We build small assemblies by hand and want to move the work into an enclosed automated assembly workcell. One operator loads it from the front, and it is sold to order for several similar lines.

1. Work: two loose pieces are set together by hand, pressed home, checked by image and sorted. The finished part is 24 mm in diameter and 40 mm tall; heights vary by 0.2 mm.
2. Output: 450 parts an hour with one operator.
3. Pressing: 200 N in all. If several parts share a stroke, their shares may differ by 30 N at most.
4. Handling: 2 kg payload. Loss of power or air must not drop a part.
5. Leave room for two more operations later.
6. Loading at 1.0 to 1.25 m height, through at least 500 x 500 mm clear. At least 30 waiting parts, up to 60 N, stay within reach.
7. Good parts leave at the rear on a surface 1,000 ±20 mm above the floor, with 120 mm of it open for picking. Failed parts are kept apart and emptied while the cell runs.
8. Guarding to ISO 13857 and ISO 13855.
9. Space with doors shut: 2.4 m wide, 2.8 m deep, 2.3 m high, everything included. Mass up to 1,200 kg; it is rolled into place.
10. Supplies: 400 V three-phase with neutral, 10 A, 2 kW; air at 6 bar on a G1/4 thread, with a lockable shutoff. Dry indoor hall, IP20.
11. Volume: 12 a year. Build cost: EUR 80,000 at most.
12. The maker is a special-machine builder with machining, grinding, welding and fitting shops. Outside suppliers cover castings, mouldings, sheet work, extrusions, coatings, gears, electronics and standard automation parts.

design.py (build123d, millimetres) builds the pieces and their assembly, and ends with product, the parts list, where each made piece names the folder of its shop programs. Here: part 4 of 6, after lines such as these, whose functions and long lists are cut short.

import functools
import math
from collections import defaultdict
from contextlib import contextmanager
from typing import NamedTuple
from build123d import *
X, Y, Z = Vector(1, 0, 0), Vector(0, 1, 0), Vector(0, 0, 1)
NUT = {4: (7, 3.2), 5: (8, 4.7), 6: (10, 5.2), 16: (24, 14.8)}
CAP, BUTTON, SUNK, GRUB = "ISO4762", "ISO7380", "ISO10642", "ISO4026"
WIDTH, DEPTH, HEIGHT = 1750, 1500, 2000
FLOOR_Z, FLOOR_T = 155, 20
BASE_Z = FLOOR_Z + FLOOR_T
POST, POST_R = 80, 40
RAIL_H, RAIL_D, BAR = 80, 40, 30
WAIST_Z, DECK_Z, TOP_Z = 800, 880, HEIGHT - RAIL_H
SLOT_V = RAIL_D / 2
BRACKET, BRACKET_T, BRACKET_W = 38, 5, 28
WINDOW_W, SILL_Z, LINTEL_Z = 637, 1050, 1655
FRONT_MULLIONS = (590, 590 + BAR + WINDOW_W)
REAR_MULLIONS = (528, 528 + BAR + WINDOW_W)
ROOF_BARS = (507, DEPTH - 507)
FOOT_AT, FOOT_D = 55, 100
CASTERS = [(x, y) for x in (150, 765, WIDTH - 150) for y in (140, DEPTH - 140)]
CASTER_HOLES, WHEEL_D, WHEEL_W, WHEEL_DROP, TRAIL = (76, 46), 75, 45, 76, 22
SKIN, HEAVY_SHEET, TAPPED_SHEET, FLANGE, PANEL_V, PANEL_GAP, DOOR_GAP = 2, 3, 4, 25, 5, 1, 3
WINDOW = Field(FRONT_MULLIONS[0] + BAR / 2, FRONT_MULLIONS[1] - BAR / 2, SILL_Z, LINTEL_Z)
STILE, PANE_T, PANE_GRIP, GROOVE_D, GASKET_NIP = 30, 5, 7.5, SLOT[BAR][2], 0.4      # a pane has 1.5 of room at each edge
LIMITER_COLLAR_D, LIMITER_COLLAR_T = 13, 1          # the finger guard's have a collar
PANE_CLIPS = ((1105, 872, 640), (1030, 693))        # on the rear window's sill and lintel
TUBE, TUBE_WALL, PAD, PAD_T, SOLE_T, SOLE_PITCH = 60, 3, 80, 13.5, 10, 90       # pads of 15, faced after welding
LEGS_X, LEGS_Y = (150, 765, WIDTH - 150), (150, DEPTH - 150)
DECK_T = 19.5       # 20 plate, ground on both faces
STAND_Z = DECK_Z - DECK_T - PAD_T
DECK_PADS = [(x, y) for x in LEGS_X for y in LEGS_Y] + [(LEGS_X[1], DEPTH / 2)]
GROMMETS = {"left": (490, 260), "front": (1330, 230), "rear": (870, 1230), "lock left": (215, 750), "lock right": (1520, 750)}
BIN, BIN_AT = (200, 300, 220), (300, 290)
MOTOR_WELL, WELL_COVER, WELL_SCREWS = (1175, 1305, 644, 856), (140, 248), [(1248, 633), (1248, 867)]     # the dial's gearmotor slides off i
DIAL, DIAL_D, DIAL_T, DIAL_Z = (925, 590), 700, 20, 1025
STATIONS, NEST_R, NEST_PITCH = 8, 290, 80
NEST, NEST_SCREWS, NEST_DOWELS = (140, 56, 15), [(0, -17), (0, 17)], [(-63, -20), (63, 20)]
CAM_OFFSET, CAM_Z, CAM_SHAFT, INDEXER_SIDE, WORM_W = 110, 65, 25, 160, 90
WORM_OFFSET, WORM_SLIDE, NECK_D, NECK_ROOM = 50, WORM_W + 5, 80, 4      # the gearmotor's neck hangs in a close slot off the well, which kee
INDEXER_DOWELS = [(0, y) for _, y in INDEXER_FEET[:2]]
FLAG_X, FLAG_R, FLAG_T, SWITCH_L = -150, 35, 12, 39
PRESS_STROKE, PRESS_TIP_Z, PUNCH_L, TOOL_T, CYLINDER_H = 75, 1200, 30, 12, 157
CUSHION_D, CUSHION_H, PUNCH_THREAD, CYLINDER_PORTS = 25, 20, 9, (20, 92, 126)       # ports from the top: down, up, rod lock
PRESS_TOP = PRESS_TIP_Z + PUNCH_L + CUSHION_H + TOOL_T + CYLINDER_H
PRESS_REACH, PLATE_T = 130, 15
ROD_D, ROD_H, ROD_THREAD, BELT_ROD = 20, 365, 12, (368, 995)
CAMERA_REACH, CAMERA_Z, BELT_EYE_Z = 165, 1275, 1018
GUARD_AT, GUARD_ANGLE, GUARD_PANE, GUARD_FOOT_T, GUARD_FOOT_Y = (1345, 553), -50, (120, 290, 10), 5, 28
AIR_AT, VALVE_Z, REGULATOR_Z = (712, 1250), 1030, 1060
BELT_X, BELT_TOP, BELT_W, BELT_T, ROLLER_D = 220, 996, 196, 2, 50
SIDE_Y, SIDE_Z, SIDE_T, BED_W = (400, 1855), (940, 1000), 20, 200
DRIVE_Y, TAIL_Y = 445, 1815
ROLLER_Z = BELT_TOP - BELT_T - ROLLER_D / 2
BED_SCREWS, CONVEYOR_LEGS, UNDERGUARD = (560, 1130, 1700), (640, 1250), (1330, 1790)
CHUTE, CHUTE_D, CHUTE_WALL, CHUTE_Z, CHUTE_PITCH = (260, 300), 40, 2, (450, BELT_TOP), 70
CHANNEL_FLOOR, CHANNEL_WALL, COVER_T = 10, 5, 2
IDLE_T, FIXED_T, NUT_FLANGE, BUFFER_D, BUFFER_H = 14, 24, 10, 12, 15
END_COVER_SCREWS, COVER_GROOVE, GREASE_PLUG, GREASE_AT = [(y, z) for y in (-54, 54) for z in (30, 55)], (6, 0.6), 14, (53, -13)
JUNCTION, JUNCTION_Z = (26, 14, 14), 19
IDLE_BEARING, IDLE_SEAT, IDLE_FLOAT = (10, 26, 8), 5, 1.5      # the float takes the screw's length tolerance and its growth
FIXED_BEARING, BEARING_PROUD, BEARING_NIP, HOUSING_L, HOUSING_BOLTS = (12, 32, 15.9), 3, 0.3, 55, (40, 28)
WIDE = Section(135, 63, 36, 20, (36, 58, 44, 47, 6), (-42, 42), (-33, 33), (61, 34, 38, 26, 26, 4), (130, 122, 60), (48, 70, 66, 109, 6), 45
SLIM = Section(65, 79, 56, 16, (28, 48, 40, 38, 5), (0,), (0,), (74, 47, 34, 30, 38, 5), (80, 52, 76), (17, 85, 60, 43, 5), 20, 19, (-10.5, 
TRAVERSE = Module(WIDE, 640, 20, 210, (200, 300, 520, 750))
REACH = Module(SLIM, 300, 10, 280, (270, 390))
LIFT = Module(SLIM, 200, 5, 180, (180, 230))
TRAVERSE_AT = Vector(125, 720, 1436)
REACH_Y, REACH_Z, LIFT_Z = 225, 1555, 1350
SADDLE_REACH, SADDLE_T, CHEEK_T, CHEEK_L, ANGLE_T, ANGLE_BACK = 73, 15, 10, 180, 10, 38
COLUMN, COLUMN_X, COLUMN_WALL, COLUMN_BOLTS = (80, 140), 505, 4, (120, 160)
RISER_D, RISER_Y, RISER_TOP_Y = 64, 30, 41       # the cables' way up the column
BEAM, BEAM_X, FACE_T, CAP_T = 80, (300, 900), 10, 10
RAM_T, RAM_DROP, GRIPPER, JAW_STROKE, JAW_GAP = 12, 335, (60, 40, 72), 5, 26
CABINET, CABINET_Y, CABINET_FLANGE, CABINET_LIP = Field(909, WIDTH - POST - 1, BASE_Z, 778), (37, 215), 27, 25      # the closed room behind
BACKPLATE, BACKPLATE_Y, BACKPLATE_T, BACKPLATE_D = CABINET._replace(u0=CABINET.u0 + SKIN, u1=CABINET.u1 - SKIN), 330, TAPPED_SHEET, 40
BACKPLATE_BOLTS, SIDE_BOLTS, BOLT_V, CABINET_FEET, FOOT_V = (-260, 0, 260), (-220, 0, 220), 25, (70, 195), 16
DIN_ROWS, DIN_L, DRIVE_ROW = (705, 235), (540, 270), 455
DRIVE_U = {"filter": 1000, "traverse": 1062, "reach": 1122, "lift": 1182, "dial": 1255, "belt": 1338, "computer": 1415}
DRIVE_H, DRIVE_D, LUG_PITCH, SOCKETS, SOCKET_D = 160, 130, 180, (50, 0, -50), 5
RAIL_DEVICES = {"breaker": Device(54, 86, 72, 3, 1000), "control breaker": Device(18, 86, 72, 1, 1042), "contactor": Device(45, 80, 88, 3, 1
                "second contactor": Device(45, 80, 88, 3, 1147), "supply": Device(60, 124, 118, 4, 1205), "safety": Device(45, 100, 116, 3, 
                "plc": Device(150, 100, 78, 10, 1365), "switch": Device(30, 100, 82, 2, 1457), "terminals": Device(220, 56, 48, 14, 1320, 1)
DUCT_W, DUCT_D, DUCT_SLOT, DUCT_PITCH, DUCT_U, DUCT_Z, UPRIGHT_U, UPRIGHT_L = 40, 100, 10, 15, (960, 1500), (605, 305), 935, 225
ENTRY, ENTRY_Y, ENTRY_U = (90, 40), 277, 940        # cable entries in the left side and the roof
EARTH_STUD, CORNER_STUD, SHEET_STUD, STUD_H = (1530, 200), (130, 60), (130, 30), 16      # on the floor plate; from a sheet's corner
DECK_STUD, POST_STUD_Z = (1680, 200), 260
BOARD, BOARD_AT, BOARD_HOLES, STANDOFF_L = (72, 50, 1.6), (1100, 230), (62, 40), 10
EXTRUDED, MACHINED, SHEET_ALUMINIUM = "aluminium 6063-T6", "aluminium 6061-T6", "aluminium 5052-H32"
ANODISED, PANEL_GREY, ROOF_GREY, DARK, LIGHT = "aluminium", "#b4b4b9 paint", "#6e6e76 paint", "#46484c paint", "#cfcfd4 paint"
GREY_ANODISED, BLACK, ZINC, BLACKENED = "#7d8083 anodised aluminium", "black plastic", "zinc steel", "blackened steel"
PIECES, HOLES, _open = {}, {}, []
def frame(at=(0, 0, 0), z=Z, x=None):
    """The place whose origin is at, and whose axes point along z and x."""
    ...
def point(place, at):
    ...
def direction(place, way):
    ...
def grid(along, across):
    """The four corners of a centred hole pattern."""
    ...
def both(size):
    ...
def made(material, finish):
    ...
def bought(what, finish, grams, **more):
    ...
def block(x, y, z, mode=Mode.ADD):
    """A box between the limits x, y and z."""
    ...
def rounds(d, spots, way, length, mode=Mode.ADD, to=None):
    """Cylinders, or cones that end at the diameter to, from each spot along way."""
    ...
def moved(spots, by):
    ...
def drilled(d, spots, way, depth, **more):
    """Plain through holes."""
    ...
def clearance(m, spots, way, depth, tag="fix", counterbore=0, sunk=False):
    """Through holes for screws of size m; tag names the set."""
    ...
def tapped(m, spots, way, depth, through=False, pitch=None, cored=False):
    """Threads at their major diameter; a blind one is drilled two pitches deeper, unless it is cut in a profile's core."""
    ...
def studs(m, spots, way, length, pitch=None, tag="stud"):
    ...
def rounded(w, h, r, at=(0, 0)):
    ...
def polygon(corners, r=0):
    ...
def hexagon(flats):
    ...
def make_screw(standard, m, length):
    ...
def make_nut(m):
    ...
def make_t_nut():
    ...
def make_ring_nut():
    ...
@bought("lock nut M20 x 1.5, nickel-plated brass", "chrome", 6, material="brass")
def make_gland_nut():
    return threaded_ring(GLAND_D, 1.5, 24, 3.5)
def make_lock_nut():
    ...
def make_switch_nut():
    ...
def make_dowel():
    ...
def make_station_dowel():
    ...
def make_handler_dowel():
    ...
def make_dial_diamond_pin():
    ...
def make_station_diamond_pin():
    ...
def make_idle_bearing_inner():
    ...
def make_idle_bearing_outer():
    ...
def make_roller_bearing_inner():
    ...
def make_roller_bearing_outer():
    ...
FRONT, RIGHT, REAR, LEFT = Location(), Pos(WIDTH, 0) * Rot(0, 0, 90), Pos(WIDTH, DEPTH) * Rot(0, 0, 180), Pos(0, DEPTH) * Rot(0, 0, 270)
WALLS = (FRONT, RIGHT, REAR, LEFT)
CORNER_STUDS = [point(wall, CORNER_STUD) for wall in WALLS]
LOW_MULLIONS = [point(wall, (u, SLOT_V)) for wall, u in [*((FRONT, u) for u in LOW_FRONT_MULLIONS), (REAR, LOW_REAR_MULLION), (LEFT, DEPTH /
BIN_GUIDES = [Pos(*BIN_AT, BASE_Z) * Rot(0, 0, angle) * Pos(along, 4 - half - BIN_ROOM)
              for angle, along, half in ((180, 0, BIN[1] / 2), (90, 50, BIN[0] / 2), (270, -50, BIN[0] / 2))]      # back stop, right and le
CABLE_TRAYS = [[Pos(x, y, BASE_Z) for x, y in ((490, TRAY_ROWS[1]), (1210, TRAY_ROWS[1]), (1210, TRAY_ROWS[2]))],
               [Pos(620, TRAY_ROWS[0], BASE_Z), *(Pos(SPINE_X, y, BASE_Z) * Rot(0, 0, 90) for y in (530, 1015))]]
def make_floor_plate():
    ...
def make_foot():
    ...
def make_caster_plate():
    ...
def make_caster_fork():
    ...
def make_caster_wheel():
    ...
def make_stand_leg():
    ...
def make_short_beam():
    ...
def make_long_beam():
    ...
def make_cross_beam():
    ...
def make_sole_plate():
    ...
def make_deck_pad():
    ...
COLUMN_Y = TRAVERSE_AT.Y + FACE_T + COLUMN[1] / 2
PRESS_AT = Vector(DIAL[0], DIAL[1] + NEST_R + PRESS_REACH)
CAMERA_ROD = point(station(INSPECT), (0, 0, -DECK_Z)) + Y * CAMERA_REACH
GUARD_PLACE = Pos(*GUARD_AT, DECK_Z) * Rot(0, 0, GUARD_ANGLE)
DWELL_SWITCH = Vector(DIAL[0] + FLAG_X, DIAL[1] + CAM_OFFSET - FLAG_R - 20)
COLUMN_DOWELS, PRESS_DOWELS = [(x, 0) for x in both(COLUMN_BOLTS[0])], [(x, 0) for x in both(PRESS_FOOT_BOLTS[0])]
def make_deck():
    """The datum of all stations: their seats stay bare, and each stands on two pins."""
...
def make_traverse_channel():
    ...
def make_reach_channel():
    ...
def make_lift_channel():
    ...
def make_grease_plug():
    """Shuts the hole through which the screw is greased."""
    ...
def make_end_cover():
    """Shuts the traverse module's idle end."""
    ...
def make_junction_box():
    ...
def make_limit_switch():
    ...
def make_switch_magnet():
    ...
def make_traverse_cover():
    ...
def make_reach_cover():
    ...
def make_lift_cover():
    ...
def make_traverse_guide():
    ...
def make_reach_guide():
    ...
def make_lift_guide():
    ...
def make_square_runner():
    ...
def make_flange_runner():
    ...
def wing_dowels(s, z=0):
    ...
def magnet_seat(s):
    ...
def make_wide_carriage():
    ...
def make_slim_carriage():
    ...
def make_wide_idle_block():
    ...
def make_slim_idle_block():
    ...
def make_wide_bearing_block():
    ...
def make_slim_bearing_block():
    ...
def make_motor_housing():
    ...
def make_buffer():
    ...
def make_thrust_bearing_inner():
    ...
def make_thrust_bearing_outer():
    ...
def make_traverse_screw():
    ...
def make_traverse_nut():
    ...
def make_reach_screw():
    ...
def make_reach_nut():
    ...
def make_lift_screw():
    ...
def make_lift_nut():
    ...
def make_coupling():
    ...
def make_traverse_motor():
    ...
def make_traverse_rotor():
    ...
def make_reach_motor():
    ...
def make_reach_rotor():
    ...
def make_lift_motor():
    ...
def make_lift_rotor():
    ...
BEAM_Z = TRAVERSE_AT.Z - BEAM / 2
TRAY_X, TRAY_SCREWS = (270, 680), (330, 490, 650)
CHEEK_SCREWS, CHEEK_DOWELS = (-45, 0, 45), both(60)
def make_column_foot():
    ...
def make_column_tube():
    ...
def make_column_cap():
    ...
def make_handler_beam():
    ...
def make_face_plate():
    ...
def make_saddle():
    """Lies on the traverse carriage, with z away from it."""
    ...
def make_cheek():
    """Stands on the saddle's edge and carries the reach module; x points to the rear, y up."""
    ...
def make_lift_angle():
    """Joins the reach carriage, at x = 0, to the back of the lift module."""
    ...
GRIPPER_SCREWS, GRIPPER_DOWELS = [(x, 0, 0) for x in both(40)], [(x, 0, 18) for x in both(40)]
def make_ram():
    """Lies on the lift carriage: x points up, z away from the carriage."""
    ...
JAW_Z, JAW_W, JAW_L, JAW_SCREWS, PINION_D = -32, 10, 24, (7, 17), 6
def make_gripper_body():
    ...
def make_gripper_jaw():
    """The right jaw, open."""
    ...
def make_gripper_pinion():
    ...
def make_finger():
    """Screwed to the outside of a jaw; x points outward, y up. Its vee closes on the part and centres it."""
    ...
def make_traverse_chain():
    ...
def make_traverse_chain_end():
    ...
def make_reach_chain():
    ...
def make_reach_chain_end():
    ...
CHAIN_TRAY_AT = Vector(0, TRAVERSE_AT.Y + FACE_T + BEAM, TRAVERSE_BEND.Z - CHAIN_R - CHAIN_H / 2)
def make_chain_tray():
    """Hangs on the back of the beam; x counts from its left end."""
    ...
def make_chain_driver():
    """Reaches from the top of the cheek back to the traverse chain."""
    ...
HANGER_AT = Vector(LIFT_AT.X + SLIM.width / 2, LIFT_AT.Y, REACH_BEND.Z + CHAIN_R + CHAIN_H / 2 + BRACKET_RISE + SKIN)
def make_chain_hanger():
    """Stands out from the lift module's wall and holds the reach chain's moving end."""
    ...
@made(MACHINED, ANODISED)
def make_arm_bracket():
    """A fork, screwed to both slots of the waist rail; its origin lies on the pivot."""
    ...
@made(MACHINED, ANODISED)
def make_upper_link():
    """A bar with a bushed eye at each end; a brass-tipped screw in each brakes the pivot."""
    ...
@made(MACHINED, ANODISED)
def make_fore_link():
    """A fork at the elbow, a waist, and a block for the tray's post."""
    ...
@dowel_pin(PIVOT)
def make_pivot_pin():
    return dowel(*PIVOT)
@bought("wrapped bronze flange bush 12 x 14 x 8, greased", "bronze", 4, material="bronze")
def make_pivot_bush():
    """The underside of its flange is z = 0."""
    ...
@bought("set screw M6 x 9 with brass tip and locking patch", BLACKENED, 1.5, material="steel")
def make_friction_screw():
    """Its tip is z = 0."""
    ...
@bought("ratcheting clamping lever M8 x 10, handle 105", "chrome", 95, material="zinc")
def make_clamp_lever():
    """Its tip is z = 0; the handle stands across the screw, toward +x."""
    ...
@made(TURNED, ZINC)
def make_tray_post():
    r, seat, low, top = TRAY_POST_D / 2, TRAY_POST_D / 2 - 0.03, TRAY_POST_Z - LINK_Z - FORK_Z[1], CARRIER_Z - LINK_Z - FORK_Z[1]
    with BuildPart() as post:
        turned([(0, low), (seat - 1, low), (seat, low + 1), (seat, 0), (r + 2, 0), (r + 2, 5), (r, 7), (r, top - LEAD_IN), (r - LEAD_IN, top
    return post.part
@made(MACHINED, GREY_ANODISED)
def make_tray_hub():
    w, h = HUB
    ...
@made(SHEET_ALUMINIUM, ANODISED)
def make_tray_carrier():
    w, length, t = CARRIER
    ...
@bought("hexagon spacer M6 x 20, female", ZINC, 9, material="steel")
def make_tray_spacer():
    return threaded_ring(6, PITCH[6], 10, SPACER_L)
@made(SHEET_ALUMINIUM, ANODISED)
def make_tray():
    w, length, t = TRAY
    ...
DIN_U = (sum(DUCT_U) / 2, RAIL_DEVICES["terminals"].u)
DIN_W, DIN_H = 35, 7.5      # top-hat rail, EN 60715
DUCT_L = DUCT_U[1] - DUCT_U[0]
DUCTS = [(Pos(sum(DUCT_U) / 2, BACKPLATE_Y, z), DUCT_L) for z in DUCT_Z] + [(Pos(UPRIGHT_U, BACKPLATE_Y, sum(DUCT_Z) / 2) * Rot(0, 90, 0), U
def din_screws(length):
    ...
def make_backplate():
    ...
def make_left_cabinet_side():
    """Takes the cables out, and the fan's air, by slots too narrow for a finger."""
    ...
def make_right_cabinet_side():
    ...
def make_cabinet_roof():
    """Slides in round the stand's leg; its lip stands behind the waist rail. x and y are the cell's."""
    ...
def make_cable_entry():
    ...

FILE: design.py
def wiring_duct(length):
    """A slotted duct along x with its cover on; the cover has a hole over each screw."""
    spots = [(x, 0, 0) for x in din_screws(length)]
    with BuildPart() as duct:
        block(both(length), (0, -DUCT_D), both(DUCT_W))
        block(both(length), (-2, 2 - DUCT_D), both(DUCT_W - 4), Mode.SUBTRACT)
        with Locations((0, -2 - DUCT_D / 2)), GridLocations(DUCT_PITCH, 0, round(length / DUCT_PITCH), 1):
            Box(DUCT_SLOT, DUCT_D - 8, DUCT_W, mode=Mode.SUBTRACT)
        clearance(4, moved(spots, -Y * 2), Y, 2)
        rounds(10, moved(spots, -Y * DUCT_D), Y, 2, Mode.SUBTRACT)
    return duct.part


@bought("slotted wiring duct 40 x 100 x 540 with cover", "#8c9096 plastic", 220, material="PVC")
def make_long_duct():
    return wiring_duct(DUCT_L)


@bought("slotted wiring duct 40 x 100 x 225 with cover", "#8c9096 plastic", 90, material="PVC")
def make_short_duct():
    return wiring_duct(UPRIGHT_L)


def din_rail(length):
    half = [(13.5, 0), (13.5, 1 - DIN_H), (DIN_W / 2, 1 - DIN_H), (DIN_W / 2, -DIN_H), (12.5, -DIN_H), (12.5, -1)]
    with BuildPart() as part:
        extrude(Plane.ZY * polygon(half + [(-z, y) for z, y in half[::-1]]), amount=length / 2, both=True)
        clearance(4, [(x, -1, 0) for x in din_screws(length)], Y, 1)
    return part.part


@bought("top-hat rail 35 x 7.5 x 540", ZINC, 185, material="steel")
def make_long_din_rail():
    return din_rail(DIN_L[0])


@bought("top-hat rail 35 x 7.5 x 270", ZINC, 90, material="steel")
def make_short_din_rail():
    return din_rail(DIN_L[1])


def rail_device(sizes):
    """A device that clips onto a top-hat rail, with a row of terminals on each shoulder."""
    w, h, depth, poles = sizes[:4]
    with BuildPart() as device:
        block(both(w), (-4, 18 - depth), both(h))
        block(both(w), (18 - depth, -depth), both(h - 36))
        block(both(w), (0, -DIN_H + 1), both(DIN_W - 4), Mode.SUBTRACT)
        block(both(w), (-DIN_H + 1, -DIN_H), both(DIN_W), Mode.SUBTRACT)
        rounds(5, [((k + 0.5) * w / poles - w / 2, 18 - depth, z) for k in range(poles) for z in both(h - 18)], Y, 4, Mode.SUBTRACT)
    return device.part


@bought("circuit breaker 3-pole 400 V C10 with rail clip", "white plastic", 360, material="PA6")
def make_main_breaker():
    return rail_device(RAIL_DEVICES["breaker"])


@bought("circuit breaker 1-pole 230 V C4 with rail clip", "white plastic", 120, material="PA6")
def make_control_breaker():
    return rail_device(RAIL_DEVICES["control breaker"])


@bought("safety contactor 3-pole 400 V 12 A, coil 24 V, with rail clip", "#55585c plastic", 480, material="PA6")
def make_contactor():
    return rail_device(RAIL_DEVICES["contactor"])


@bought("power supply 230 V to 24 V 10 A with rail clip", ANODISED, 1000, material="aluminium")
def make_power_supply():
    return rail_device(RAIL_DEVICES["supply"])


@bought("safety controller 24 V, 16 inputs, 4 two-channel outputs, 15 ms, with rail clip", "yellow plastic", 320, material="PA6")
def make_safety_controller():
    return rail_device(RAIL_DEVICES["safety"])


@bought("PLC 24 V with motion bus, 24 inputs, 16 outputs, with rail clip", "#4c5a62 plastic", 620, material="PC-ABS")
def make_plc():
    return rail_device(RAIL_DEVICES["plc"])


@bought("Ethernet switch 24 V, 8 ports, with rail clip", "#30507c plastic", 260, material="PC-ABS")
def make_ethernet_switch():
    return rail_device(RAIL_DEVICES["switch"])


@bought("terminal strip, 14 four-level ways with 2 A fuse holders, neutral and earth bars and rail clip", "#9a9c9e plastic", 420, material="PA6")
def make_terminal_strip():
    return rail_device(RAIL_DEVICES["terminals"])


def plate_device(w, fins=0):
    """A book-shaped device with a lug at each end and its sockets in front."""
    with BuildPart() as device:
        block(both(w), (0, -DRIVE_D), both(DRIVE_H))
        block(both(w - 10), (0, -3), both(LUG_PITCH + 16))
        for k in range(fins):
            block((w / 2 - 8, w / 2), (-10 - 10 * k, -15 - 10 * k), both(DRIVE_H), Mode.SUBTRACT)
        for z in SOCKETS:
            block(both(16), (-DRIVE_D, SOCKET_D - DRIVE_D), (z - 16, z + 16), Mode.SUBTRACT)
        clearance(4, [(0, -3, z) for z in both(LUG_PITCH)], Y, 3)
    return device.part


@bought("line filter 3-phase and neutral 400 V 10 A", ANODISED, 900, material="aluminium")
def make_line_filter():
    return plate_device(50)


@bought("servo amplifier 230 V 400 W, 2.8 A, 8.4 A peak, 24 V control supply, safe stop SS1 and STO, braking resistor, dynamic brake", "#28282c plastic", 900, material="PC-ABS")
def make_servo_drive():
    return plate_device(45, 5)


@bought("frequency inverter 0.4 kW, 1.5 A at 400 V, 2.25 A peak, 24 V control supply, safe stop SS1 and STO, braking resistor", "#3c4046 plastic", 1100, material="PC-ABS")
def make_inverter():
    return plate_device(70, 4)


@bought("fanless vision computer 24 V 35 W", "#34343a paint", 1500, material="aluminium")
def make_vision_computer():
    return plate_device(60, 11)


@bought("rubber-coated pot magnet 32 with a cable-tie loop", BLACK, 25, material="steel")
def make_cable_holder():
    with BuildPart() as holder:
        rounds(32, [(0, 0, 0)], Z, 7)
        extrude(Plane.YZ * rounded(28, 28, 8, (0, 19)), amount=4, both=True)
        extrude(Plane.YZ * rounded(24, 23, 6, (0, 19.5)), amount=4, both=True, mode=Mode.SUBTRACT)
    return holder.part


def earth_post():
    """A toothed flange, a hexagon and the nut that holds the ring terminals."""
    rounds(14, [(0, 0, 0)], Z, 1.5)
    extrude(hexagon(10), amount=10)
    rounds(6, [(0, 0, 10)], Z, STUD_H - 10)


@bought("earth stud M6 with toothed flange, nut and washers", "brass", 12, material="brass")
def make_earth_stud():
    with BuildPart() as stud:
        earth_post()
        studs(6, [(0, 0, 0)], -Z, 9)
    return stud.part


@bought("weld-on aluminium earth stud M6 with nut and washers", ANODISED, 4, material=SHEET_ALUMINIUM)
def make_weld_stud():
    with BuildPart() as stud:
        earth_post()
    return stud.part


@bought("weld-on steel earth stud M6 with nut and washers", "steel", 10, material="mild steel S235")
def make_stand_stud():
    with BuildPart() as stud:
        earth_post()
    return stud.part


@made("FR4", "green")
def make_brake_board():
    w, h, t = BOARD
    with BuildPart() as board:
        block(both(w), both(h), (0, t))
        drilled(3.2, moved(grid(*BOARD_HOLES), Z * t), -Z, t, m=3, tag="fix")
    return board.part


@bought("hexagon standoff M3 x 10, male and female", "brass", 2, material="brass")
def make_standoff():
    with BuildPart() as standoff:
        extrude(hexagon(5.5), amount=STANDOFF_L)
        studs(3, [(0, 0, 0)], -Z, 5)
        tapped(3, [(0, 0, STANDOFF_L)], -Z, 6.5)
    return standoff.part


# ---------------------------------------------------------------- putting it together
PLACES, BODIES, ORDER, JOINS, JOINTS, STOPS, COUPLES, DRIVES = defaultdict(list), defaultdict(list, frame=[]), [], [], [], [], [], []
EARTHED = {}        # the body, top and direction of the earth studs on sheets
_steps, _body, _detour = [ORDER], ["frame"], [()]


def tidy(vector):
    return [round(v, 4) + 0.0 for v in Vector(vector)]


def new_copy(part, place, body=None):
    PLACES[part.label].append(place)
    name = f"{part.label}-{len(PLACES[part.label])}"
    BODIES[body or _body[-1]].append(name)
    return name


def step(names, way, travel, **more):
    path = {"path": [tidy(Vector(way) * travel), *map(tidy, _detour[-1])]} if _detour[-1] else {"from": tidy(way), "travel": travel}
    _steps[-1].append({"put": names, **(path if _steps[-1] else {}), **more})
    return names


def put(part, place, way=Z, travel=60):
    """One step of the order: a copy comes to its place from the side way."""
    return step([new_copy(part, place)], way, travel)[0]


def put_all(part, places, way=Z, travel=60):
    return step([new_copy(part, place) for place in places], way, travel)


def put_unit(parts, way=Z, travel=60):
    """The (part, place, body) of one bought unit go in together."""
    return step([new_copy(*entry) for entry in parts], way, travel)


def along_axes(part, places, travel):
    """Copies that each go in along their own z; those that point the same way share a step."""
    ways = defaultdict(list)
    for place in places:
        ways[tuple(tidy(direction(place, Z)))].append(place)
    return [name for way, group in ways.items() for name in put_all(part, group, way, travel)]


@contextmanager
def on(body):
    _body.append(body)
    yield
    _body.pop()


@contextmanager
def reached_by(*moves):
    """Steps inside the cell: these further moves lead from each piece's place to the open."""
    _detour.append(moves)
    yield
    _detour.pop()


def inside(wall, aside=0):
    return reached_by(direction(wall, Y) * 75, *[direction(wall, X) * aside] * bool(aside))


@contextmanager
def bench(name, way=Z, travel=100):
    """What is put together aside, and then goes in as one."""
    _steps.append([])
    yield
    steps = _steps.pop()
    _steps[-1].append({"group": name, "steps": steps})
    step([f"@{name}"], way, travel)


def join(kind, *pairs):
    JOINS.extend([a, b, kind] for a, b in pairs)

def seats(part, place, tag="fix"):
    """The size and the places of the screw heads of a set of holes."""
    holes = [h for h in HOLES[part.label] if h.get("tag") == tag]
    return holes[0]["m"], [place * frame(h["at"] + h["way"] * h.get("counterbore", 0), -h["way"]) for h in holes]


def screws(standard, length, part, place, tag="fix", together=True):
    m, places = seats(part, place, tag)
    sunk = max(h.get("counterbore", 0) for h in HOLES[part.label] if h.get("tag") == tag)
    for group in [places] if together else [[seat] for seat in places]:
        along_axes(make_screw(standard, m, length), group, length + sunk + 2)


def sleeves(sleeve, part, place, t):
    """Spacer sleeves in the screw holes of a plastic piece of thickness t."""
    along_axes(sleeve, [seat * Pos(0, 0, -t) for seat in seats(part, place)[1]], t + 7)


def nuts(part, place, stack, tag="fix"):
    """Nuts on the far side of a stack, for the screws or studs of a set."""
    m, places = seats(part, place, tag)
    return along_axes(make_nut(m), [seat * Pos(0, 0, -stack) * Rot(180, 0, 0) for seat in places], 16)


def t_nuts(part, place, stack, slot, tag="fix"):
    """Hammer nuts under a set of holes: each drops into its slot and takes a quarter turn."""
    for seat in seats(part, place, tag)[1]:
        at, out = point(seat, -Z * stack), direction(seat, Z)
        name = new_copy(make_t_nut(), frame(at, out, out.cross(direction(place, slot))))
        step([name], out, 12, turn={"at": tidy(at), "axis": tidy(out), "angle": 90})


def mount(part, place, way, standard, length, travel=60, stack=0, slot=None):
    """A piece and its screws, into T-nuts if it lies on a slot."""
    if slot:
        t_nuts(part, place, stack, slot)
    name = put(part, place, way, travel)
    screws(standard, length, part, place)
    return name


def dowels(pin, host, place, spots, way):
    """Pins that are pressed into host and stand half out of it, along way."""
    length = pin.bounding_box().size.Z
    seats = [place * frame(Vector(at) - way * length / 2, way) for at in spots]
    join("press", *((name, host) for name in put_all(pin, seats, direction(place, way), round(length) + 6)))


def set_screw(place, at, out, length=10):
    """An M6 set screw whose tip bears at the point at."""
    return along_axes(make_screw(GRUB, 6, length), [place * frame(Vector(at) + out * length, out)], 25)[0]


def panel_device(part, place, stack=SKIN, nut=make_ring_nut):
    """A device with a threaded neck, and its nut."""
    out = direction(place, Z)
    put(part, place, out, 45)
    put(nut(), place * Pos(0, 0, -stack) * Rot(180, 0, 0), -out, 92)


def weld_stud(name, sheet, place, at):
    """An earth stud on the inside of a sheet, stud welded before painting."""
    seat = place * frame((at[0], SKIN, at[1]), Y)
    join("weld", (put(make_weld_stud(), seat, direction(seat, Z), 20), sheet))
    EARTHED[name] = _body[-1], point(seat, Z * STUD_H), direction(seat, Z)


def low_corner(field, u=-1, z=-1):
    return u * (field.w / 2 - SHEET_STUD[0]), z * (field.h / 2 - SHEET_STUD[1])


def glazed(name, pane, light, gaskets, place, way, travel):
    """A pane with a gasket pushed onto each edge; it then slides into its grooves."""
    with bench(name, way, travel):
        glass = put(pane, place * Pos(0, 0, -PANE_T / 2))
        for part, reach, angles in zip(gaskets, (light.w / 2, light.h / 2), ((0, 180), (90, 270))):
            for angle in angles:
                edge = place * Rot(0, 0, angle) * Pos(reach)
                join("clamp", (put(part, edge, direction(edge, X), 12), glass))


def joint(name, kind, parent, child, at, axis, span=None, **more):
    JOINTS.append({"name": name, "type": kind, "on": parent, "moves": child, "at": tidy(at), "axis": tidy(axis), **({"range": list(span)} if span else {}), **more})


def stop(name, at, *between):
    STOPS.append({"joint": name, "at": at, "between": list(between)})


STAND_STUD = frame((LEGS_X[2] - TUBE / 2, LEGS_Y[0], POST_STUD_Z), -X)
POST_STUD = RIGHT * frame((POST, POST - SLOT_V, POST_STUD_Z), X)


def build_base():
    plate = Pos(0, 0, FLOOR_Z)
    put(make_floor_plate(), plate)
    for k, wall in enumerate(WALLS, 1):
        with bench(f"foot {k}", -Z, 70):
            put(make_foot(), wall * Pos(FOOT_AT, FOOT_AT))
            put(make_nut(16), wall * Pos(FOOT_AT, FOOT_AT, FLOOR_Z - NUT[16][1]), Z, 80)
    for k, at in enumerate(CASTERS, 1):     # clear of the floor while the cell stands on its feet
        place, swivel, wheel = Pos(*at, FLOOR_Z), f"caster {k}", f"caster wheel {k}"
        axle = place * frame((0, -TRAIL, -WHEEL_DROP), X)
        put_unit([(make_caster_plate(), place), (make_caster_fork(), place, swivel), (make_caster_wheel(), axle, wheel)], -Z, 20)
        screws(CAP, 20, make_caster_plate(), place)
        joint(swivel, "hinge", "frame", swivel, place.position, Z)
        joint(wheel, "hinge", swivel, wheel, axle.position, X)
    build_control_panel()
    soles, beam_z = [Pos(x, y, BASE_Z) for x in LEGS_X for y in LEGS_Y], STAND_Z - TUBE / 2
    with bench("stand", Z, 700):        # MIG welded, faced and drilled in place, then powder coated
        legs, cross = {}, {}
        for x in LEGS_X:
            legs[x, LEGS_Y[0]] = put(make_stand_leg(), Pos(x, LEGS_Y[0], BASE_Z + SOLE_T))
            cross[x] = put(make_cross_beam(), frame((x, LEGS_Y[0] + TUBE / 2, beam_z), Y, -X))
            legs[x, LEGS_Y[1]] = put(make_stand_leg(), Pos(x, LEGS_Y[1], BASE_Z + SOLE_T), Y)
            join("weld", *((cross[x], legs[x, y]) for y in LEGS_Y))
        for y in LEGS_Y:
            for part, (x0, x1) in ((make_short_beam(), LEGS_X[:2]), (make_long_beam(), LEGS_X[1:])):
                beam = put(part, frame((x0 + TUBE / 2, y, beam_z), X, Y), Z, 80)
                join("weld", (beam, legs[x0, y]), (beam, legs[x1, y]))
        join("weld", (put(make_stand_stud(), STAND_STUD, -X, 20), legs[LEGS_X[2], LEGS_Y[0]]))
        join("weld", *zip(put_all(make_sole_plate(), soles, -Z), legs.values()))
        join("weld", *zip(put_all(make_deck_pad(), [Pos(*at, STAND_Z) for at in DECK_PADS]), [*legs.values(), cross[LEGS_X[1]]]))
    with reached_by(Z * 30, -X * 110):
        for sole in soles:
            screws(CAP, 25, make_sole_plate(), sole)
    put_all(make_earth_stud(), [Pos(*EARTH_STUD, BASE_Z), *(Pos(at.X, at.Y, BASE_Z) for at in CORNER_STUDS)], Z, 15)
    top = Pos(0, 0, CABINET.z1)
    with reached_by(-Y * 400):
        roof = put(make_cabinet_roof(), top, -X, CABINET.u1 - LEGS_X[2] + TUBE / 2 + 4)
    screws(BUTTON, 8, make_cabinet_roof(), top)
    join("snap", (put(make_cable_entry(), top * frame((ENTRY_U, ENTRY_Y, SKIN), Z, Y), Z, 20), roof))
    for part, places in ((make_bin_guide(), BIN_GUIDES), *zip((make_long_cable_tray(), make_short_cable_tray()), CABLE_TRAYS)):
        put_all(part, places, Z, 250)
        along_axes(make_screw(BUTTON, 6, 12), [seat for place in places for seat in seats(part, place)[1]], 60)
    join("rests", (put(make_reject_bin(), Pos(*BIN_AT, BASE_Z), -Y, 460), "Floor plate-1"))
    with bench("deck", Z, 60):
        put(make_deck(), Pos(0, 0, DECK_Z))
        put(make_earth_stud(), frame((*DECK_STUD, DECK_Z - DECK_T), -Z), -Z, 15)
    screws(SUNK, 30, make_deck(), Pos(0, 0, DECK_Z))
    grommets = put_all(make_grommet(), [Pos(*at, DECK_Z) for at in GROMMETS.values()]) + [put(make_riser_grommet(), Pos(COLUMN_X, COLUMN_Y + RISER_Y, DECK_Z))]
    join("snap", *((name, "Deck-1") for name in grommets))
    with bench("chute", Z, 460):    # TIG welded
        join("weld", (put(make_chute_tube(), Pos(*CHUTE, CHUTE_Z[0])), put(make_chute_flange(), Pos(*CHUTE, DECK_Z), Z, CHUTE_Z[1] - DECK_Z + 20)))
    screws(BUTTON, 12, make_chute_flange(), Pos(*CHUTE, DECK_Z))


def build_control_panel():
    plate = Pos(*BACKPLATE.centre(BACKPLATE_Y))
    sides = [(part, Pos(x, 0, BASE_Z), out) for part, x, out in ((make_left_cabinet_side(), CABINET.u0, -X), (make_right_cabinet_side(), CABINET.u1, X))]
    with bench("control panel"):
        put(make_backplate(), plate)
        rails = [mount(part, Pos(u, BACKPLATE_Y, z), -Y, BUTTON, 6) for part, u, z in zip((make_long_din_rail(), make_short_din_rail()), DIN_U, DIN_ROWS)]
        row = (make_main_breaker, make_control_breaker, make_contactor, make_contactor, make_power_supply, make_safety_controller, make_plc, make_ethernet_switch, make_terminal_strip)
        for make, device in zip(row, RAIL_DEVICES.values()):
            join("clamp", (put(make(), Pos(device.u, BACKPLATE_Y, DIN_ROWS[device.row]), X, DIN_L[device.row]), rails[device.row]))
        makes = {"filter": make_line_filter, "dial": make_inverter, "belt": make_inverter, "computer": make_vision_computer}
        for kind, u in DRIVE_U.items():
            mount(makes.get(kind, make_servo_drive)(), Pos(u, BACKPLATE_Y, DRIVE_ROW), -Y, BUTTON, 8)
        board = frame((BOARD_AT[0], BACKPLATE_Y - STANDOFF_L, BOARD_AT[1]), -Y)
        along_axes(make_standoff(), [board * Pos(*at, -STANDOFF_L) for at in grid(*BOARD_HOLES)], 20)
        mount(make_brake_board(), board, -Y, CAP, 6)
        for place, length in DUCTS:
            put(make_long_duct() if length == DUCT_L else make_short_duct(), place, -Y, 150)
            along_axes(make_screw(BUTTON, 4, 8), [place * frame((x, -2, 0), -Y) for x in din_screws(length)], 150)
        for part, place, out in sides:
            with bench(part.label.lower(), out):
                wall = put(part, place)
                join("press", (put(make_clinch_nut(), place * frame((-out.X * FOOT_V, CABINET_FEET[0], CABINET.h - SKIN), -Z), -Z, 10), wall))
                if out.X < 0:
                    join("snap", (put(make_cable_entry(), frame((CABINET.u0, ENTRY_Y, DUCT_Z[1]), -X, Y), -X, 20), wall))
            screws(BUTTON, 8, part, place)
    screws(BUTTON, 12, make_backplate(), plate)
    for part, place, _ in sides:
        screws(BUTTON, 12, part, place, "floor")


def build_dial():
    base = Pos(*DIAL, DECK_Z)
    cam = base * Pos(0, CAM_OFFSET, CAM_Z)
    worm, flag = cam * Pos(INDEXER_SIDE), cam * frame((FLAG_X - FLAG_T / 2, 0, 0), X, -Z)
    for pin, at in zip((make_station_dowel(), make_station_diamond_pin()), INDEXER_DOWELS):     # the round pin places the indexer, the diamond pin squares it
        dowels(pin, "Deck-1", base, [at], Z)
    with bench("indexer"):
        _, turret, shaft = put_unit([(make_indexer_case(), base), (make_indexer_turret(), base, "dial"), (make_indexer_camshaft(), cam, "camshaft")])
        with on("camshaft"):
            put(make_camshaft_key(), cam * Pos(sum(KEY_X) / 2, 0, CAM_SHAFT / 2 - 4), Z, 20)
            put(make_dwell_flag(), flag, -X, 30)
            set_screw(flag, (0, CAM_SHAFT / 2, FLAG_T / 2), Y)
    screws(CAP, 35, make_indexer_case(), base)
    with reached_by(-Z * 230):      # through the well, and out by a side door
        motor = put_unit([(make_dial_gearmotor(), worm), (make_dial_gearmotor_shaft(), worm, "camshaft")], X, WORM_SLIDE)
    screws(CAP, 110, make_dial_gearmotor(), worm)
    with on("camshaft"):
        end = worm * frame((WORM_W, 0, 0), X)
        put(make_end_washer(), end, X, 20)
        along_axes(make_screw(CAP, 8, 20), [end * Pos(0, 0, 4)], 24)
    mount(make_well_cover(), Pos(WELL_SCREWS[0][0], sum(MOTOR_WELL[2:]) / 2, DECK_Z), X, BUTTON, 12)
    bracket = Pos(*DWELL_SWITCH) * Pos(0, 0, DECK_Z)
    mount(make_dwell_bracket(), bracket, -X, BUTTON, 12)
    switch = bracket * frame((0, 19, CAM_Z), -Y)
    put(make_switch_nut(), switch * Pos(0, 0, 15), Z, 40)
    put(make_proximity_switch(), switch, -Y, 40)
    put(make_switch_nut(), switch * Pos(0, 0, 21), -Y, 25)
    with on("dial"):
        top = Pos(*DIAL, DIAL_Z)
        with bench("dial"):     # all its pins are pressed in here, so that no press force goes through the indexer's bearing
            dial = put(make_dial(), top)
            dowels(make_dial_diamond_pin(), dial, top, HUB_DOWELS[:1], -Z)
            join("press", *((pin, dial) for pin in put_all(make_dowel(), [top * nest * Pos(*at, -13) for nest in NEST_PLACES for at in NEST_DOWELS])))
        screws(CAP, 25, make_dial(), top)
        nests = [top * nest for nest in NEST_PLACES]
        sleeves = [nest * Pos(x, 0, NEST[2]) for nest in nests for x in both(NEST_PITCH)]
        for part, places, length in ((make_nest_plate(), nests, 20), (make_nest_sleeve(), sleeves, 45)):
            put_all(part, places)
            along_axes(make_screw(CAP, 6, length), [seat for place in places for seat in seats(part, place)[1]], 80)
    joint("dial", "hinge", "frame", "dial", (*DIAL, DIAL_Z), Z)
    joint("camshaft", "hinge", "frame", "camshaft", cam.position, X)
    # the cam moves the dial one stop in 270 degrees and locks it for the other 90; the ratio is their mean
    COUPLES.append({"follows": "camshaft", "drive": "dial", "ratio": STATIONS, "between": [shaft, turret], "unit": True})
    DRIVES.append({"joint": "dial", "by": motor, "rated": 110, "peak": 220, "speed": 70, "brake": True})


def build_stations():
    foot, head, cylinder = Pos(PRESS_AT.X, PRESS_AT.Y, DECK_Z), Pos(PRESS_AT.X, PRESS_AT.Y, PRESS_TOP), Pos(PRESS_AT.X, PRESS_AT.Y - PRESS_REACH, PRESS_TOP)
    dowels(make_station_dowel(), "Deck-1", foot, PRESS_DOWELS, Z)
    with bench("press", Z, 200):
        put(make_press_foot(), foot)
        put(make_press_column(), foot * Pos(0, 0, PLATE_T))
        screws(CAP, 25, make_press_foot(), foot, "column")
        mount(make_press_head(), head, Z, CAP, 35)
        unit = put_unit([(make_press_cylinder(), cylinder), (make_press_slide(), cylinder, "press")], -Z)
        screws(CAP, 25, make_press_head(), head, "cylinder")
        with on("press"):
            tool = cylinder * Pos(0, 0, -CYLINDER_H - TOOL_T)
            mount(make_tool_plate(), tool, -Z, CAP, 20)
            for part, drop in ((make_punch_cushion(), 0), (make_punch(), CUSHION_H)):
                along_axes(part, [tool * frame((x, 0, -drop), -Z) for x in both(NEST_PITCH)], 15)
    screws(CAP, 30, make_press_foot(), foot)
    joint("press", "slide", "frame", "press", cylinder.position, -Z, (0, PRESS_STROKE))
    for end in (0, PRESS_STROKE):
        stop("press", end, *unit)
    DRIVES.append({"joint": "press", "by": unit, "rated": 200, "peak": 245, "speed": 100, "brake": True})
    put(make_camera_rod(), Pos(CAMERA_ROD.X, CAMERA_ROD.Y, DECK_Z), Z, 20)
    put(make_sensor_rod(), Pos(*BELT_ROD, DECK_Z), Z, 20)
    arm, holder = Pos(CAMERA_ROD.X, CAMERA_ROD.Y, CAMERA_Z), Pos(*BELT_ROD, BELT_EYE_Z)
    for part, place, travel in ((make_camera_arm(), arm, 40), (make_eye_holder(), holder, 240)):
        put(part, place, Z, travel)
        set_screw(place, Y * ROD_D / 2, Y)
    mount(make_camera(), arm * Pos(0, -CAMERA_REACH), -Y, CAP, 20)
    eye = holder * frame((-25, -24, 0), X)
    put(make_belt_eye(), eye, X, 50)
    put(make_switch_nut(), eye * Pos(0, 0, 40), X, 15)
    mount(make_guard_foot(), GUARD_PLACE, Z, BUTTON, 12)
    put(make_finger_guard(), GUARD_PLACE, Z, 100)
    sleeves(make_guard_sleeve(), make_finger_guard(), GUARD_PLACE, GUARD_PANE[2])
    screws(BUTTON, 25, make_finger_guard(), GUARD_PLACE * Pos(0, LIMITER_COLLAR_T))
    nuts(make_finger_guard(), GUARD_PLACE, GUARD_PANE[2] + GUARD_FOOT_T)
    air = Pos(*AIR_AT, DECK_Z)
    mount(make_air_bracket(), air, Z, BUTTON, 12)
    mount(make_valve_island(), Pos(AIR_AT[0], AIR_AT[1] - TAPPED_SHEET, VALVE_Z), -Y, CAP, 30)
    mount(make_filter_regulator(), Pos(*AIR_AT, REGULATOR_Z), Y, CAP, 10)


def bearing(inner, outer, place, way, bodies, shaft=None, seat=None, travel=30):
    rings = put_unit([(inner, place, bodies[0]), (outer, place, bodies[1])], way, travel)
    join("press", *((r, host) for r, host in zip(rings, (shaft, seat)) if host))
    return rings


def build_conveyor():
    base = Pos(BELT_X, DRIVE_Y, ROLLER_Z)
    left, right, gear = base * Pos(-BED_W / 2), base * Pos(BED_W / 2), base * Pos(BED_W / 2 + SIDE_T)
    drive, tail = base * frame(z=X, x=Z), base * frame((0, CENTRES, 0), X, -Z)
    rings = make_roller_bearing_inner(), make_roller_bearing_outer()
    put_all(make_conveyor_leg(), [Pos(BELT_X + x, y, DECK_Z) for x in both(BED_W + SIDE_T) for y in CONVEYOR_LEGS], Z, 20)
    with bench("conveyor"):
        bar = put(make_right_side_bar(), right)
        inner, _ = bearing(*rings, drive * Pos(0, 0, BED_W / 2), -X, ("drive roller", "frame"), seat=bar)
        with on("drive roller"):
            roller = put(make_drive_roller(), drive, -X, 90)
            join("press", (inner, roller))
            put(make_roller_key(), drive * Pos(KEYED_D / 2 - KEYWAY_D, 0, sum(ROLLER_KEY) / 2), Z, 20)
        with bench("tail roller", -X, 30):
            with on("tail roller"):
                drum = put(make_tail_roller(), tail)
            inner, _ = bearing(*rings, tail * Pos(0, 0, ROLLER_HALF - 8), X, ("frame", "tail roller"), seat=drum)
            axle = put(make_tail_axle(), tail, -X, 230)
            join("press", (inner, axle))
            bearing(*rings, tail * Pos(0, 0, -ROLLER_HALF), -X, ("frame", "tail roller"), axle, drum)
        with bench("bed", -X):
            bed = put(make_slider_bed(), base)
            places = [base * frame(out * (BED_W / 2 - 2) + Vector(0, y - DRIVE_Y, BED_SCREW_Z), -out) for out in (X, -X) for y in BED_SCREWS]
            join("press", *((nut, bed) for nut in along_axes(make_clinch_nut(), places, 10)))
        screws(SUNK, 25, make_right_side_bar(), right, "bed")
        belt = put(make_belt(), base, -X, 230)
        bearing(*rings, drive * Pos(0, 0, -BED_W / 2 - 8), -X, ("drive roller", "frame"), roller)
        put(make_left_side_bar(), left, -X, 30)
        screws(SUNK, 25, make_left_side_bar(), left, "bed")
        end = base * Pos(0, SIDE_ENDS[1])
        mount(make_end_stop(), end, Y, BUTTON, 10)
        screws(CAP, 50, make_end_stop(), end, "tension")
        mount(make_drive_hood(), base, Z, BUTTON, 8, 80)
        mount(make_tail_hood(), base, Z, BUTTON, 8)
        mount(make_underguard(), base, -Z, BUTTON, 10)
        motor = put_unit([(make_belt_gearmotor(), gear), (make_belt_gearmotor_shaft(), gear * frame(z=X, x=Z), "drive roller")], X, 70)
        screws(CAP, 70, make_belt_gearmotor(), gear)
    for part, place in ((make_left_side_bar(), left), (make_right_side_bar(), right)):
        screws(CAP, 70, part, place, "legs")
    joint("conveyor", "hinge", "frame", "drive roller", drive.position, -X)
    joint("tail roller", "hinge", "frame", "tail roller", tail.position, -X)
    COUPLES.append({"follows": "tail roller", "drive": "conveyor", "between": [drum, roller], "belt": belt})
    DRIVES.append({"joint": "conveyor", "by": motor, "rated": 3, "peak": 7, "speed": 350})


def build_module(name, module, place, way, parent, host, parts, thrust, speed, **more):
    """Builds a linear module on the bench, sets it on its host's dowels, and enters its slide, screw and drive; all its screws take medium threadlocker."""
    channel, cover, guide, screw, nut, motor, rotor = parts
    s, length, spindle = module.section, module.length, f"{name} screw"
    runner, slider, idle, fixed = ((make_square_runner(), make_wide_carriage(), make_wide_idle_block(), make_wide_bearing_block()) if s is WIDE else
                                   (make_flange_runner(), make_slim_carriage(), make_slim_idle_block(), make_slim_bearing_block()))
    ahead, out, at = direction(place, X), direction(place, Z), place * Pos(module.carriage_at)
    axis = lambda x: place * frame((x, 0, s.axis), X, Y)
    aside, pin = direction(place, Y), make_handler_dowel()
    dowels(pin, host, place, module.dowels, Z)
    with bench(f"{name} module", way, 30):
        bed = put(channel, place)
        for y in s.rails:
            mount(guide, place * Pos(0, y, CHANNEL_FLOOR), out, CAP, 16, 80)
        with on(name):
            put_all(runner, [at * Pos(x, y, CHANNEL_FLOOR) for x in s.blocks for y in s.rails], -ahead, module.carriage_at + 80)
            with bench(f"{name} carriage", out, 80):
                carrier = put(slider, at)
                join("glue", (put(make_switch_magnet(), at * frame(magnet_seat(s), -Y), aside, 10), carrier))
                dowels(pin, carrier, at, wing_dowels(s, s.wing[1]), Z)
            screws(CAP, 20 if s is WIDE else 45, slider, at)
            flange = at * Pos(s.carriage[0] / 2, 0, s.axis)
            unit = put_unit([(screw, place * Pos(0, 0, s.axis), spindle), (nut, flange)], ahead, length)
            screws(CAP, 20, nut, flange)
        bearing(make_idle_bearing_inner(), make_idle_bearing_outer(), axis(IDLE_SEAT), -ahead, (spindle, parent), unit[0])
        with bench(f"{name} idle end", -ahead, 40):
            put(idle, place)
            low = put(make_buffer(), place * frame((IDLE_T, 0, s.axis - BUFFER_DROP), X), ahead, 10)
        dowels(pin, bed, place, block_dowels(s, IDLE_T / 2, CHANNEL_FLOOR), -Z)
        screws(CAP, 16, channel, place, "idle")
        with bench(f"{name} motor end", ahead, 70):
            fixed_name = put(fixed, place * Pos(length - FIXED_T))
            high = put(make_buffer(), place * frame((length - FIXED_T, 0, s.axis - BUFFER_DROP), -X), -ahead, 10)
        dowels(pin, bed, place, block_dowels(s, length - FIXED_T / 2, CHANNEL_FLOOR), -Z)
        screws(CAP, 16, channel, place, "fixed")
        bearing(make_thrust_bearing_inner(), make_thrust_bearing_outer(), axis(length + BEARING_PROUD - FIXED_BEARING[2]), ahead, (spindle, parent), seat=fixed_name, travel=45)
        with on(spindle):
            put(make_lock_nut(), axis(length + BEARING_PROUD), ahead, 30)
        mount(make_motor_housing(), axis(length), ahead, CAP, 55)
        with on(spindle):
            coupling = put(make_coupling(), axis(length + 11), ahead, 50)
        flange = place * frame((length + HOUSING_L, 0, s.axis), -X, -Y)
        servo = put_unit([(motor, flange), (rotor, flange, spindle)], ahead, 40)
        join("clamp", (coupling, unit[0]), (coupling, servo[1]))
        screws(CAP, 20, motor, flange)
        lid = mount(cover, place * Pos(0, 0, s.top), out, BUTTON, 8, 30)
        for x in module.switches:
            mount(make_limit_switch(), place * frame((x, s.width / 2, s.switch), Y, X), aside, BUTTON, 10, 20)
        if s is WIDE:
            join("snap", (put(make_grease_plug(), place * Pos(*GREASE_AT, s.top + COVER_T), out, 10), lid))
            mount(make_end_cover(), place, -ahead, BUTTON, 10, 20)
            mount(make_junction_box(), place * Pos(-COVER_T, 0, JUNCTION_Z), -ahead, CAP, 25, 20)
    span = (-module.drawn, module.stroke - module.drawn)
    joint(name, "slide", parent, name, point(at, Z * s.axis), ahead, span)
    joint(spindle, "hinge", parent, spindle, axis(0).position, ahead)
    stop(name, span[0], carrier, low)
    stop(name, span[1], unit[1], high)
    COUPLES.append({"follows": spindle, "drive": name, "ratio": -360 / module.lead, "between": unit, "unit": True})
    DRIVES.append({"joint": name, "by": servo, "rated": thrust, "peak": 3 * thrust, "speed": speed, **more})


GRIPPER_AT = RAM_AT + Vector(0, GRIPPER[1] / 2, -RAM_DROP)
TRAVERSE_PLACE, REACH_PLACE, LIFT_PLACE = frame(TRAVERSE_AT, -Y, X), frame(REACH_AT, -X, Y), frame(LIFT_AT, -Y, Z)

def build_handler():
    foot, plate = Pos(COLUMN_X, COLUMN_Y, DECK_Z), Pos(BEAM_X[0], TRAVERSE_AT.Y, TRAVERSE_AT.Z)
    dowels(make_station_dowel(), "Deck-1", foot, COLUMN_DOWELS, Z)
    with bench("column", Z, 100):      # MIG welded, faced and drilled, then powder coated
        chain = [put(make_column_foot(), foot), put(make_column_tube(), foot * Pos(0, 0, PAD_T)), put(make_column_cap(), Pos(COLUMN_X, COLUMN_Y, BEAM_Z - CAP_T)),
                 put(make_handler_beam(), frame((BEAM_X[0], TRAVERSE_AT.Y + FACE_T + BEAM / 2, TRAVERSE_AT.Z), X, Y)), put(make_face_plate(), plate, -Y)]
        join("weld", *zip(chain, chain[1:]))
    screws(CAP, 30, make_column_foot(), foot)
    join("snap", (put(make_column_grommet(), Pos(COLUMN_X, COLUMN_Y + RISER_TOP_Y, BEAM_Z), Z, 20), chain[2]))
    traverse, reach, lift = TRAVERSE_PLACE, REACH_PLACE, LIFT_PLACE
    build_module("traverse", TRAVERSE, traverse, -Y, "frame", chain[-1], (make_traverse_channel(), make_traverse_cover(), make_traverse_guide(), make_traverse_screw(),
                                                                          make_traverse_nut(), make_traverse_motor(), make_traverse_rotor()), 360, 500)
    screws(CAP, 20, make_face_plate(), plate)
    mount(make_chain_tray(), Pos(TRAY_X[0], CHAIN_TRAY_AT.Y, CHAIN_TRAY_AT.Z), Y, BUTTON, 8)
    cheek, angle = frame((REACH_AT.X, SADDLE_Y, TRAVERSE_AT.Z), X, Y), Pos(*ANGLE_AT)
    with on("traverse"):
        saddle = traverse * Pos(TRAVERSE.carriage_at, 0, WIDE.wing[1])
        dowels(make_handler_dowel(), mount(make_saddle(), saddle, -Y, CAP, 20), saddle, [(SADDLE_REACH, y, SADDLE_T / 2) for y in CHEEK_DOWELS], X)
        host = mount(make_cheek(), cheek, X, CAP, 25)
        build_module("reach", REACH, reach, -X, "traverse", host, (make_reach_channel(), make_reach_cover(), make_reach_guide(), make_reach_screw(), make_reach_nut(),
                                                                   make_reach_motor(), make_reach_rotor()), 360, 500)
        screws(CAP, 20, make_cheek(), cheek, "module")
    with on("reach"):
        host = mount(make_lift_angle(), angle, -X, CAP, 16)
        build_module("lift", LIFT, lift, -Y, "reach", host, (make_lift_channel(), make_lift_cover(), make_lift_guide(), make_lift_screw(), make_lift_nut(),
                                                             make_lift_motor(), make_lift_rotor()), 720, 250, brake=True)
        screws(CAP, 20, make_lift_angle(), angle, "module")
    ram, hand = frame(RAM_AT, -Y, Z), Pos(*GRIPPER_AT)
    jaws = {"right jaw": hand, "left jaw": hand * Rot(0, 0, 180)}
    with on("lift"):
        dowels(make_handler_dowel(), mount(make_ram(), ram, -Y, CAP, 16), hand, moved(GRIPPER_DOWELS, -Y * GRIPPER[1] / 2), Y)
        body, pinion, right, left = put_unit([(make_gripper_body(), hand), (make_gripper_pinion(), hand, "pinion"), *((make_gripper_jaw(), place, name) for name, place in jaws.items())], Y, 30)
        screws(CAP, 16, make_ram(), ram, "gripper")
    for (name, place), jaw, axis in zip(jaws.items(), (right, left), ("gripper", "left jaw")):
        with on(name):
            mount(make_finger(), place * frame((JAW_GAP / 2 + JAW_W, 0, JAW_Z), -Y, X), direction(place, X), CAP, 16, 20)
        joint(axis, "slide", "lift", name, point(place, Z * JAW_Z), direction(place, -X), (0, JAW_STROKE))
        stop(axis, 0, jaw, body)
    joint("pinion", "hinge", "lift", "pinion", point(hand, Z * JAW_Z), Z)
    stop("gripper", JAW_STROKE, right, left)
    COUPLES.append({"follows": "pinion", "drive": "gripper", "ratio": math.degrees(2 / PINION_D), "between": [pinion, right], "unit": True})
    COUPLES.append({"follows": "left jaw", "drive": "pinion", "ratio": math.radians(PINION_D / 2), "between": [left, pinion], "unit": True})
    DRIVES.append({"joint": "gripper", "by": [body, right], "rated": 150, "peak": 160, "speed": 50})
    driver, hanger = Pos(REACH_AT.X, SADDLE_Y, REACH_Z + SLIM.width / 2), Pos(*HANGER_AT)
    for chain, end, place, fixed, moving, holder, seat, length in (
            (make_traverse_chain(), make_traverse_chain_end(), Pos(*TRAVERSE_BEND), "frame", "traverse", make_chain_driver(), driver, 10),
            (make_reach_chain(), make_reach_chain_end(), frame(REACH_BEND, Z, Y), "traverse", "reach", make_chain_hanger(), hanger, 6)):
        with on(fixed):
            put_unit([(chain, place), (end, place, moving)], Z, 100)
            screws(BUTTON, 6, chain, place)
        with on(moving):
            mount(holder, seat, Z, BUTTON, length)
            screws(BUTTON, 8, holder, seat, "chain")


def brackets(places):
    """Those over the control cabinet are brought along their rail."""
    for place in places:
        over = place.position.Z < DECK_Z and place.position.X > CABINET.u0 and place.position.Y < BACKPLATE_Y
        along = direction(place, X) * (CABINET.w + 100 if abs(direction(place, X).X) > 0.9 else BACKPLATE_Y + 60)
        with reached_by(direction(place, X + Y) * 15, *[along] * over, -Z * 120):
            t_nuts(make_angle_bracket(), place, BRACKET_T, X, "x leg")
            t_nuts(make_angle_bracket(), place, BRACKET_T, Z, "y leg")
            put(make_angle_bracket(), place, direction(place, X + Y).normalized(), 10)
            for tag in ("x leg", "y leg"):
                screws(BUTTON, 16, make_angle_bracket(), place, tag)


def hang_rail(wall, part, z, flipped=False):
    """A rail between two corner posts, with a bracket at each end in its lower slot."""
    length, place = WIDTH if wall in (FRONT, REAR) else DEPTH, wall * frame((POST, SLOT_V, z + RAIL_H / 2), X, -Y if flipped else Y)
    put(part, place, direction(wall, -Y))
    brackets([wall * Pos(POST, RAIL_D, z + SLOT_V), wall * frame((length - POST, RAIL_D, z + SLOT_V), -Z, -X)])
    return place


def build_frame():
    floor = Pos(0, 0, FLOOR_Z)
    posts = put_all(make_corner_post(), [wall * Pos(0, 0, BASE_Z) for wall in WALLS], Z, 760)
    screws(CAP, 40, make_floor_plate(), floor, "posts", together=False)
    with reached_by(direction(RIGHT, -Y) * 100):
        t_nuts(make_earth_stud(), POST_STUD, 0, Y, "stud")
        put(make_earth_stud(), POST_STUD, direction(POST_STUD, Z), 12)
    put_all(make_low_mullion(), [Pos(at.X, at.Y, BASE_Z) for at in LOW_MULLIONS[:3]], Z, 760)
    for wall in (LEFT, RIGHT):
        out = direction(wall, -Y)
        waist = hang_rail(wall, make_side_rail(), WAIST_Z)
        put(make_door_mullion(), wall * Pos(DEPTH / 2, SLOT_V, DECK_Z), out)
        screws(CAP, 90, make_side_rail(), waist, "above")
        put(make_low_door_mullion(), wall * Pos(DEPTH / 2, SLOT_V, BASE_Z), out)
        plate = wall * Pos(DEPTH / 2, RAIL_D, WAIST_Z - 5)
        with reached_by(direction(wall, X) * 100, -Z * 120):
            t_nuts(make_joining_plate(), plate, 4, Z, "low")
            t_nuts(make_joining_plate(), plate, 4, X, "high")
            put(make_joining_plate(), plate, -out, 20)
            for tag in ("low", "high"):
                screws(BUTTON, 12, make_joining_plate(), plate, tag)
        screws(CAP, 90, make_side_rail(), hang_rail(wall, make_side_rail(), TOP_Z, flipped=True), "above")
    screws(CAP, 40, make_floor_plate(), floor, "mullions")
    for wall, waist, top, mullions in ((FRONT, make_front_waist_rail(), make_front_top_rail(), FRONT_MULLIONS), (REAR, make_rear_waist_rail(), make_rear_top_rail(), REAR_MULLIONS)):
        place, window_u = hang_rail(wall, waist, WAIST_Z), mullions[0] + BAR / 2
        screws(CAP, 90, waist, place, "below")
        uprights = [wall * Pos(u, SLOT_V, DECK_Z) * Rot(0, 0, turn) for u, turn in zip(mullions, (0, 180))]
        put_all(make_window_mullion(), uprights, direction(wall, -Y))
        screws(CAP, 90, waist, place, "above")
        put(make_window_rail(), wall * frame((window_u, SLOT_V, WINDOW_RAILS[0]), X), direction(wall, -Y))
        if wall is REAR:
            middle = wall * frame((window_u + WINDOW_W / 2, SLOT_V, WINDOW.centre().Z), -Y)
            glazed("rear pane", make_rear_pane(), WINDOW, (make_window_side_gasket(), make_window_rail_gasket()), middle, Z, 900)
        put(make_window_rail(), wall * frame((window_u, SLOT_V, WINDOW_RAILS[1]), X), Z, 300)
        for upright in uprights:
            screws(CAP, 40, make_window_mullion(), upright)
        screws(CAP, 90, top, hang_rail(wall, top, TOP_Z), "below")
    for spots, z, turn in zip(PANE_CLIPS, WINDOW_RAILS, (0, 180)):
        for u in spots:
            with inside(REAR):
                mount(make_pane_clip(), REAR * Pos(u, SLOT_V + BAR / 2, z) * Rot(0, turn, 0), -Y, BUTTON, 12, 30, 5, X)
    put_all(make_roof_bar(), [frame((RAIL_D, y, HEIGHT - SLOT_V), X) for y in ROOF_BARS])
    brackets([wall * frame((u, RAIL_D, HEIGHT - RAIL_D), -X, Y) for wall in (LEFT, RIGHT) for u in ROOF_BARS])
    join("press", *zip(put_all(make_post_cap(), [wall * Pos(0, 0, HEIGHT) for wall in WALLS], Z, 20), posts))


def studded(part, place, stack, travel=70, layers=(), aside=0):
    """A device that goes through its cut-out from outside and takes nuts inside."""
    names = put_unit([(part, place), *layers], direction(place, -Y), travel)
    join("glue", *zip(names[1:], names))        # a display's tape and glass are bonded in by its maker
    with inside(place, aside):
        nuts(part, place, stack, "stud")


def inner_door(name, parent, part, place, hinges, strip, host, span, **more):
    """A flush door on two weld-on hinges, with a strip behind its free edge."""
    inside = direction(place, Y)
    with on(name):
        door = put(part, place, -inside, 40)
    for hinge in hinges:        # spot welded before painting
        fixed, moving = put_unit([(make_butt_fixed_leaf(), hinge), (make_butt_door_leaf(), hinge, name)], inside, 30)
        join("weld", (fixed, host), (moving, door))
    stopper = put(make_stop_strip(), strip, inside, 30)
    join("weld", (stopper, host))
    joint(name, "hinge", parent, name, hinges[0].position, direction(hinges[0], -Z), span, holds_by="hand", **more)
    stop(name, 0, door, stopper)
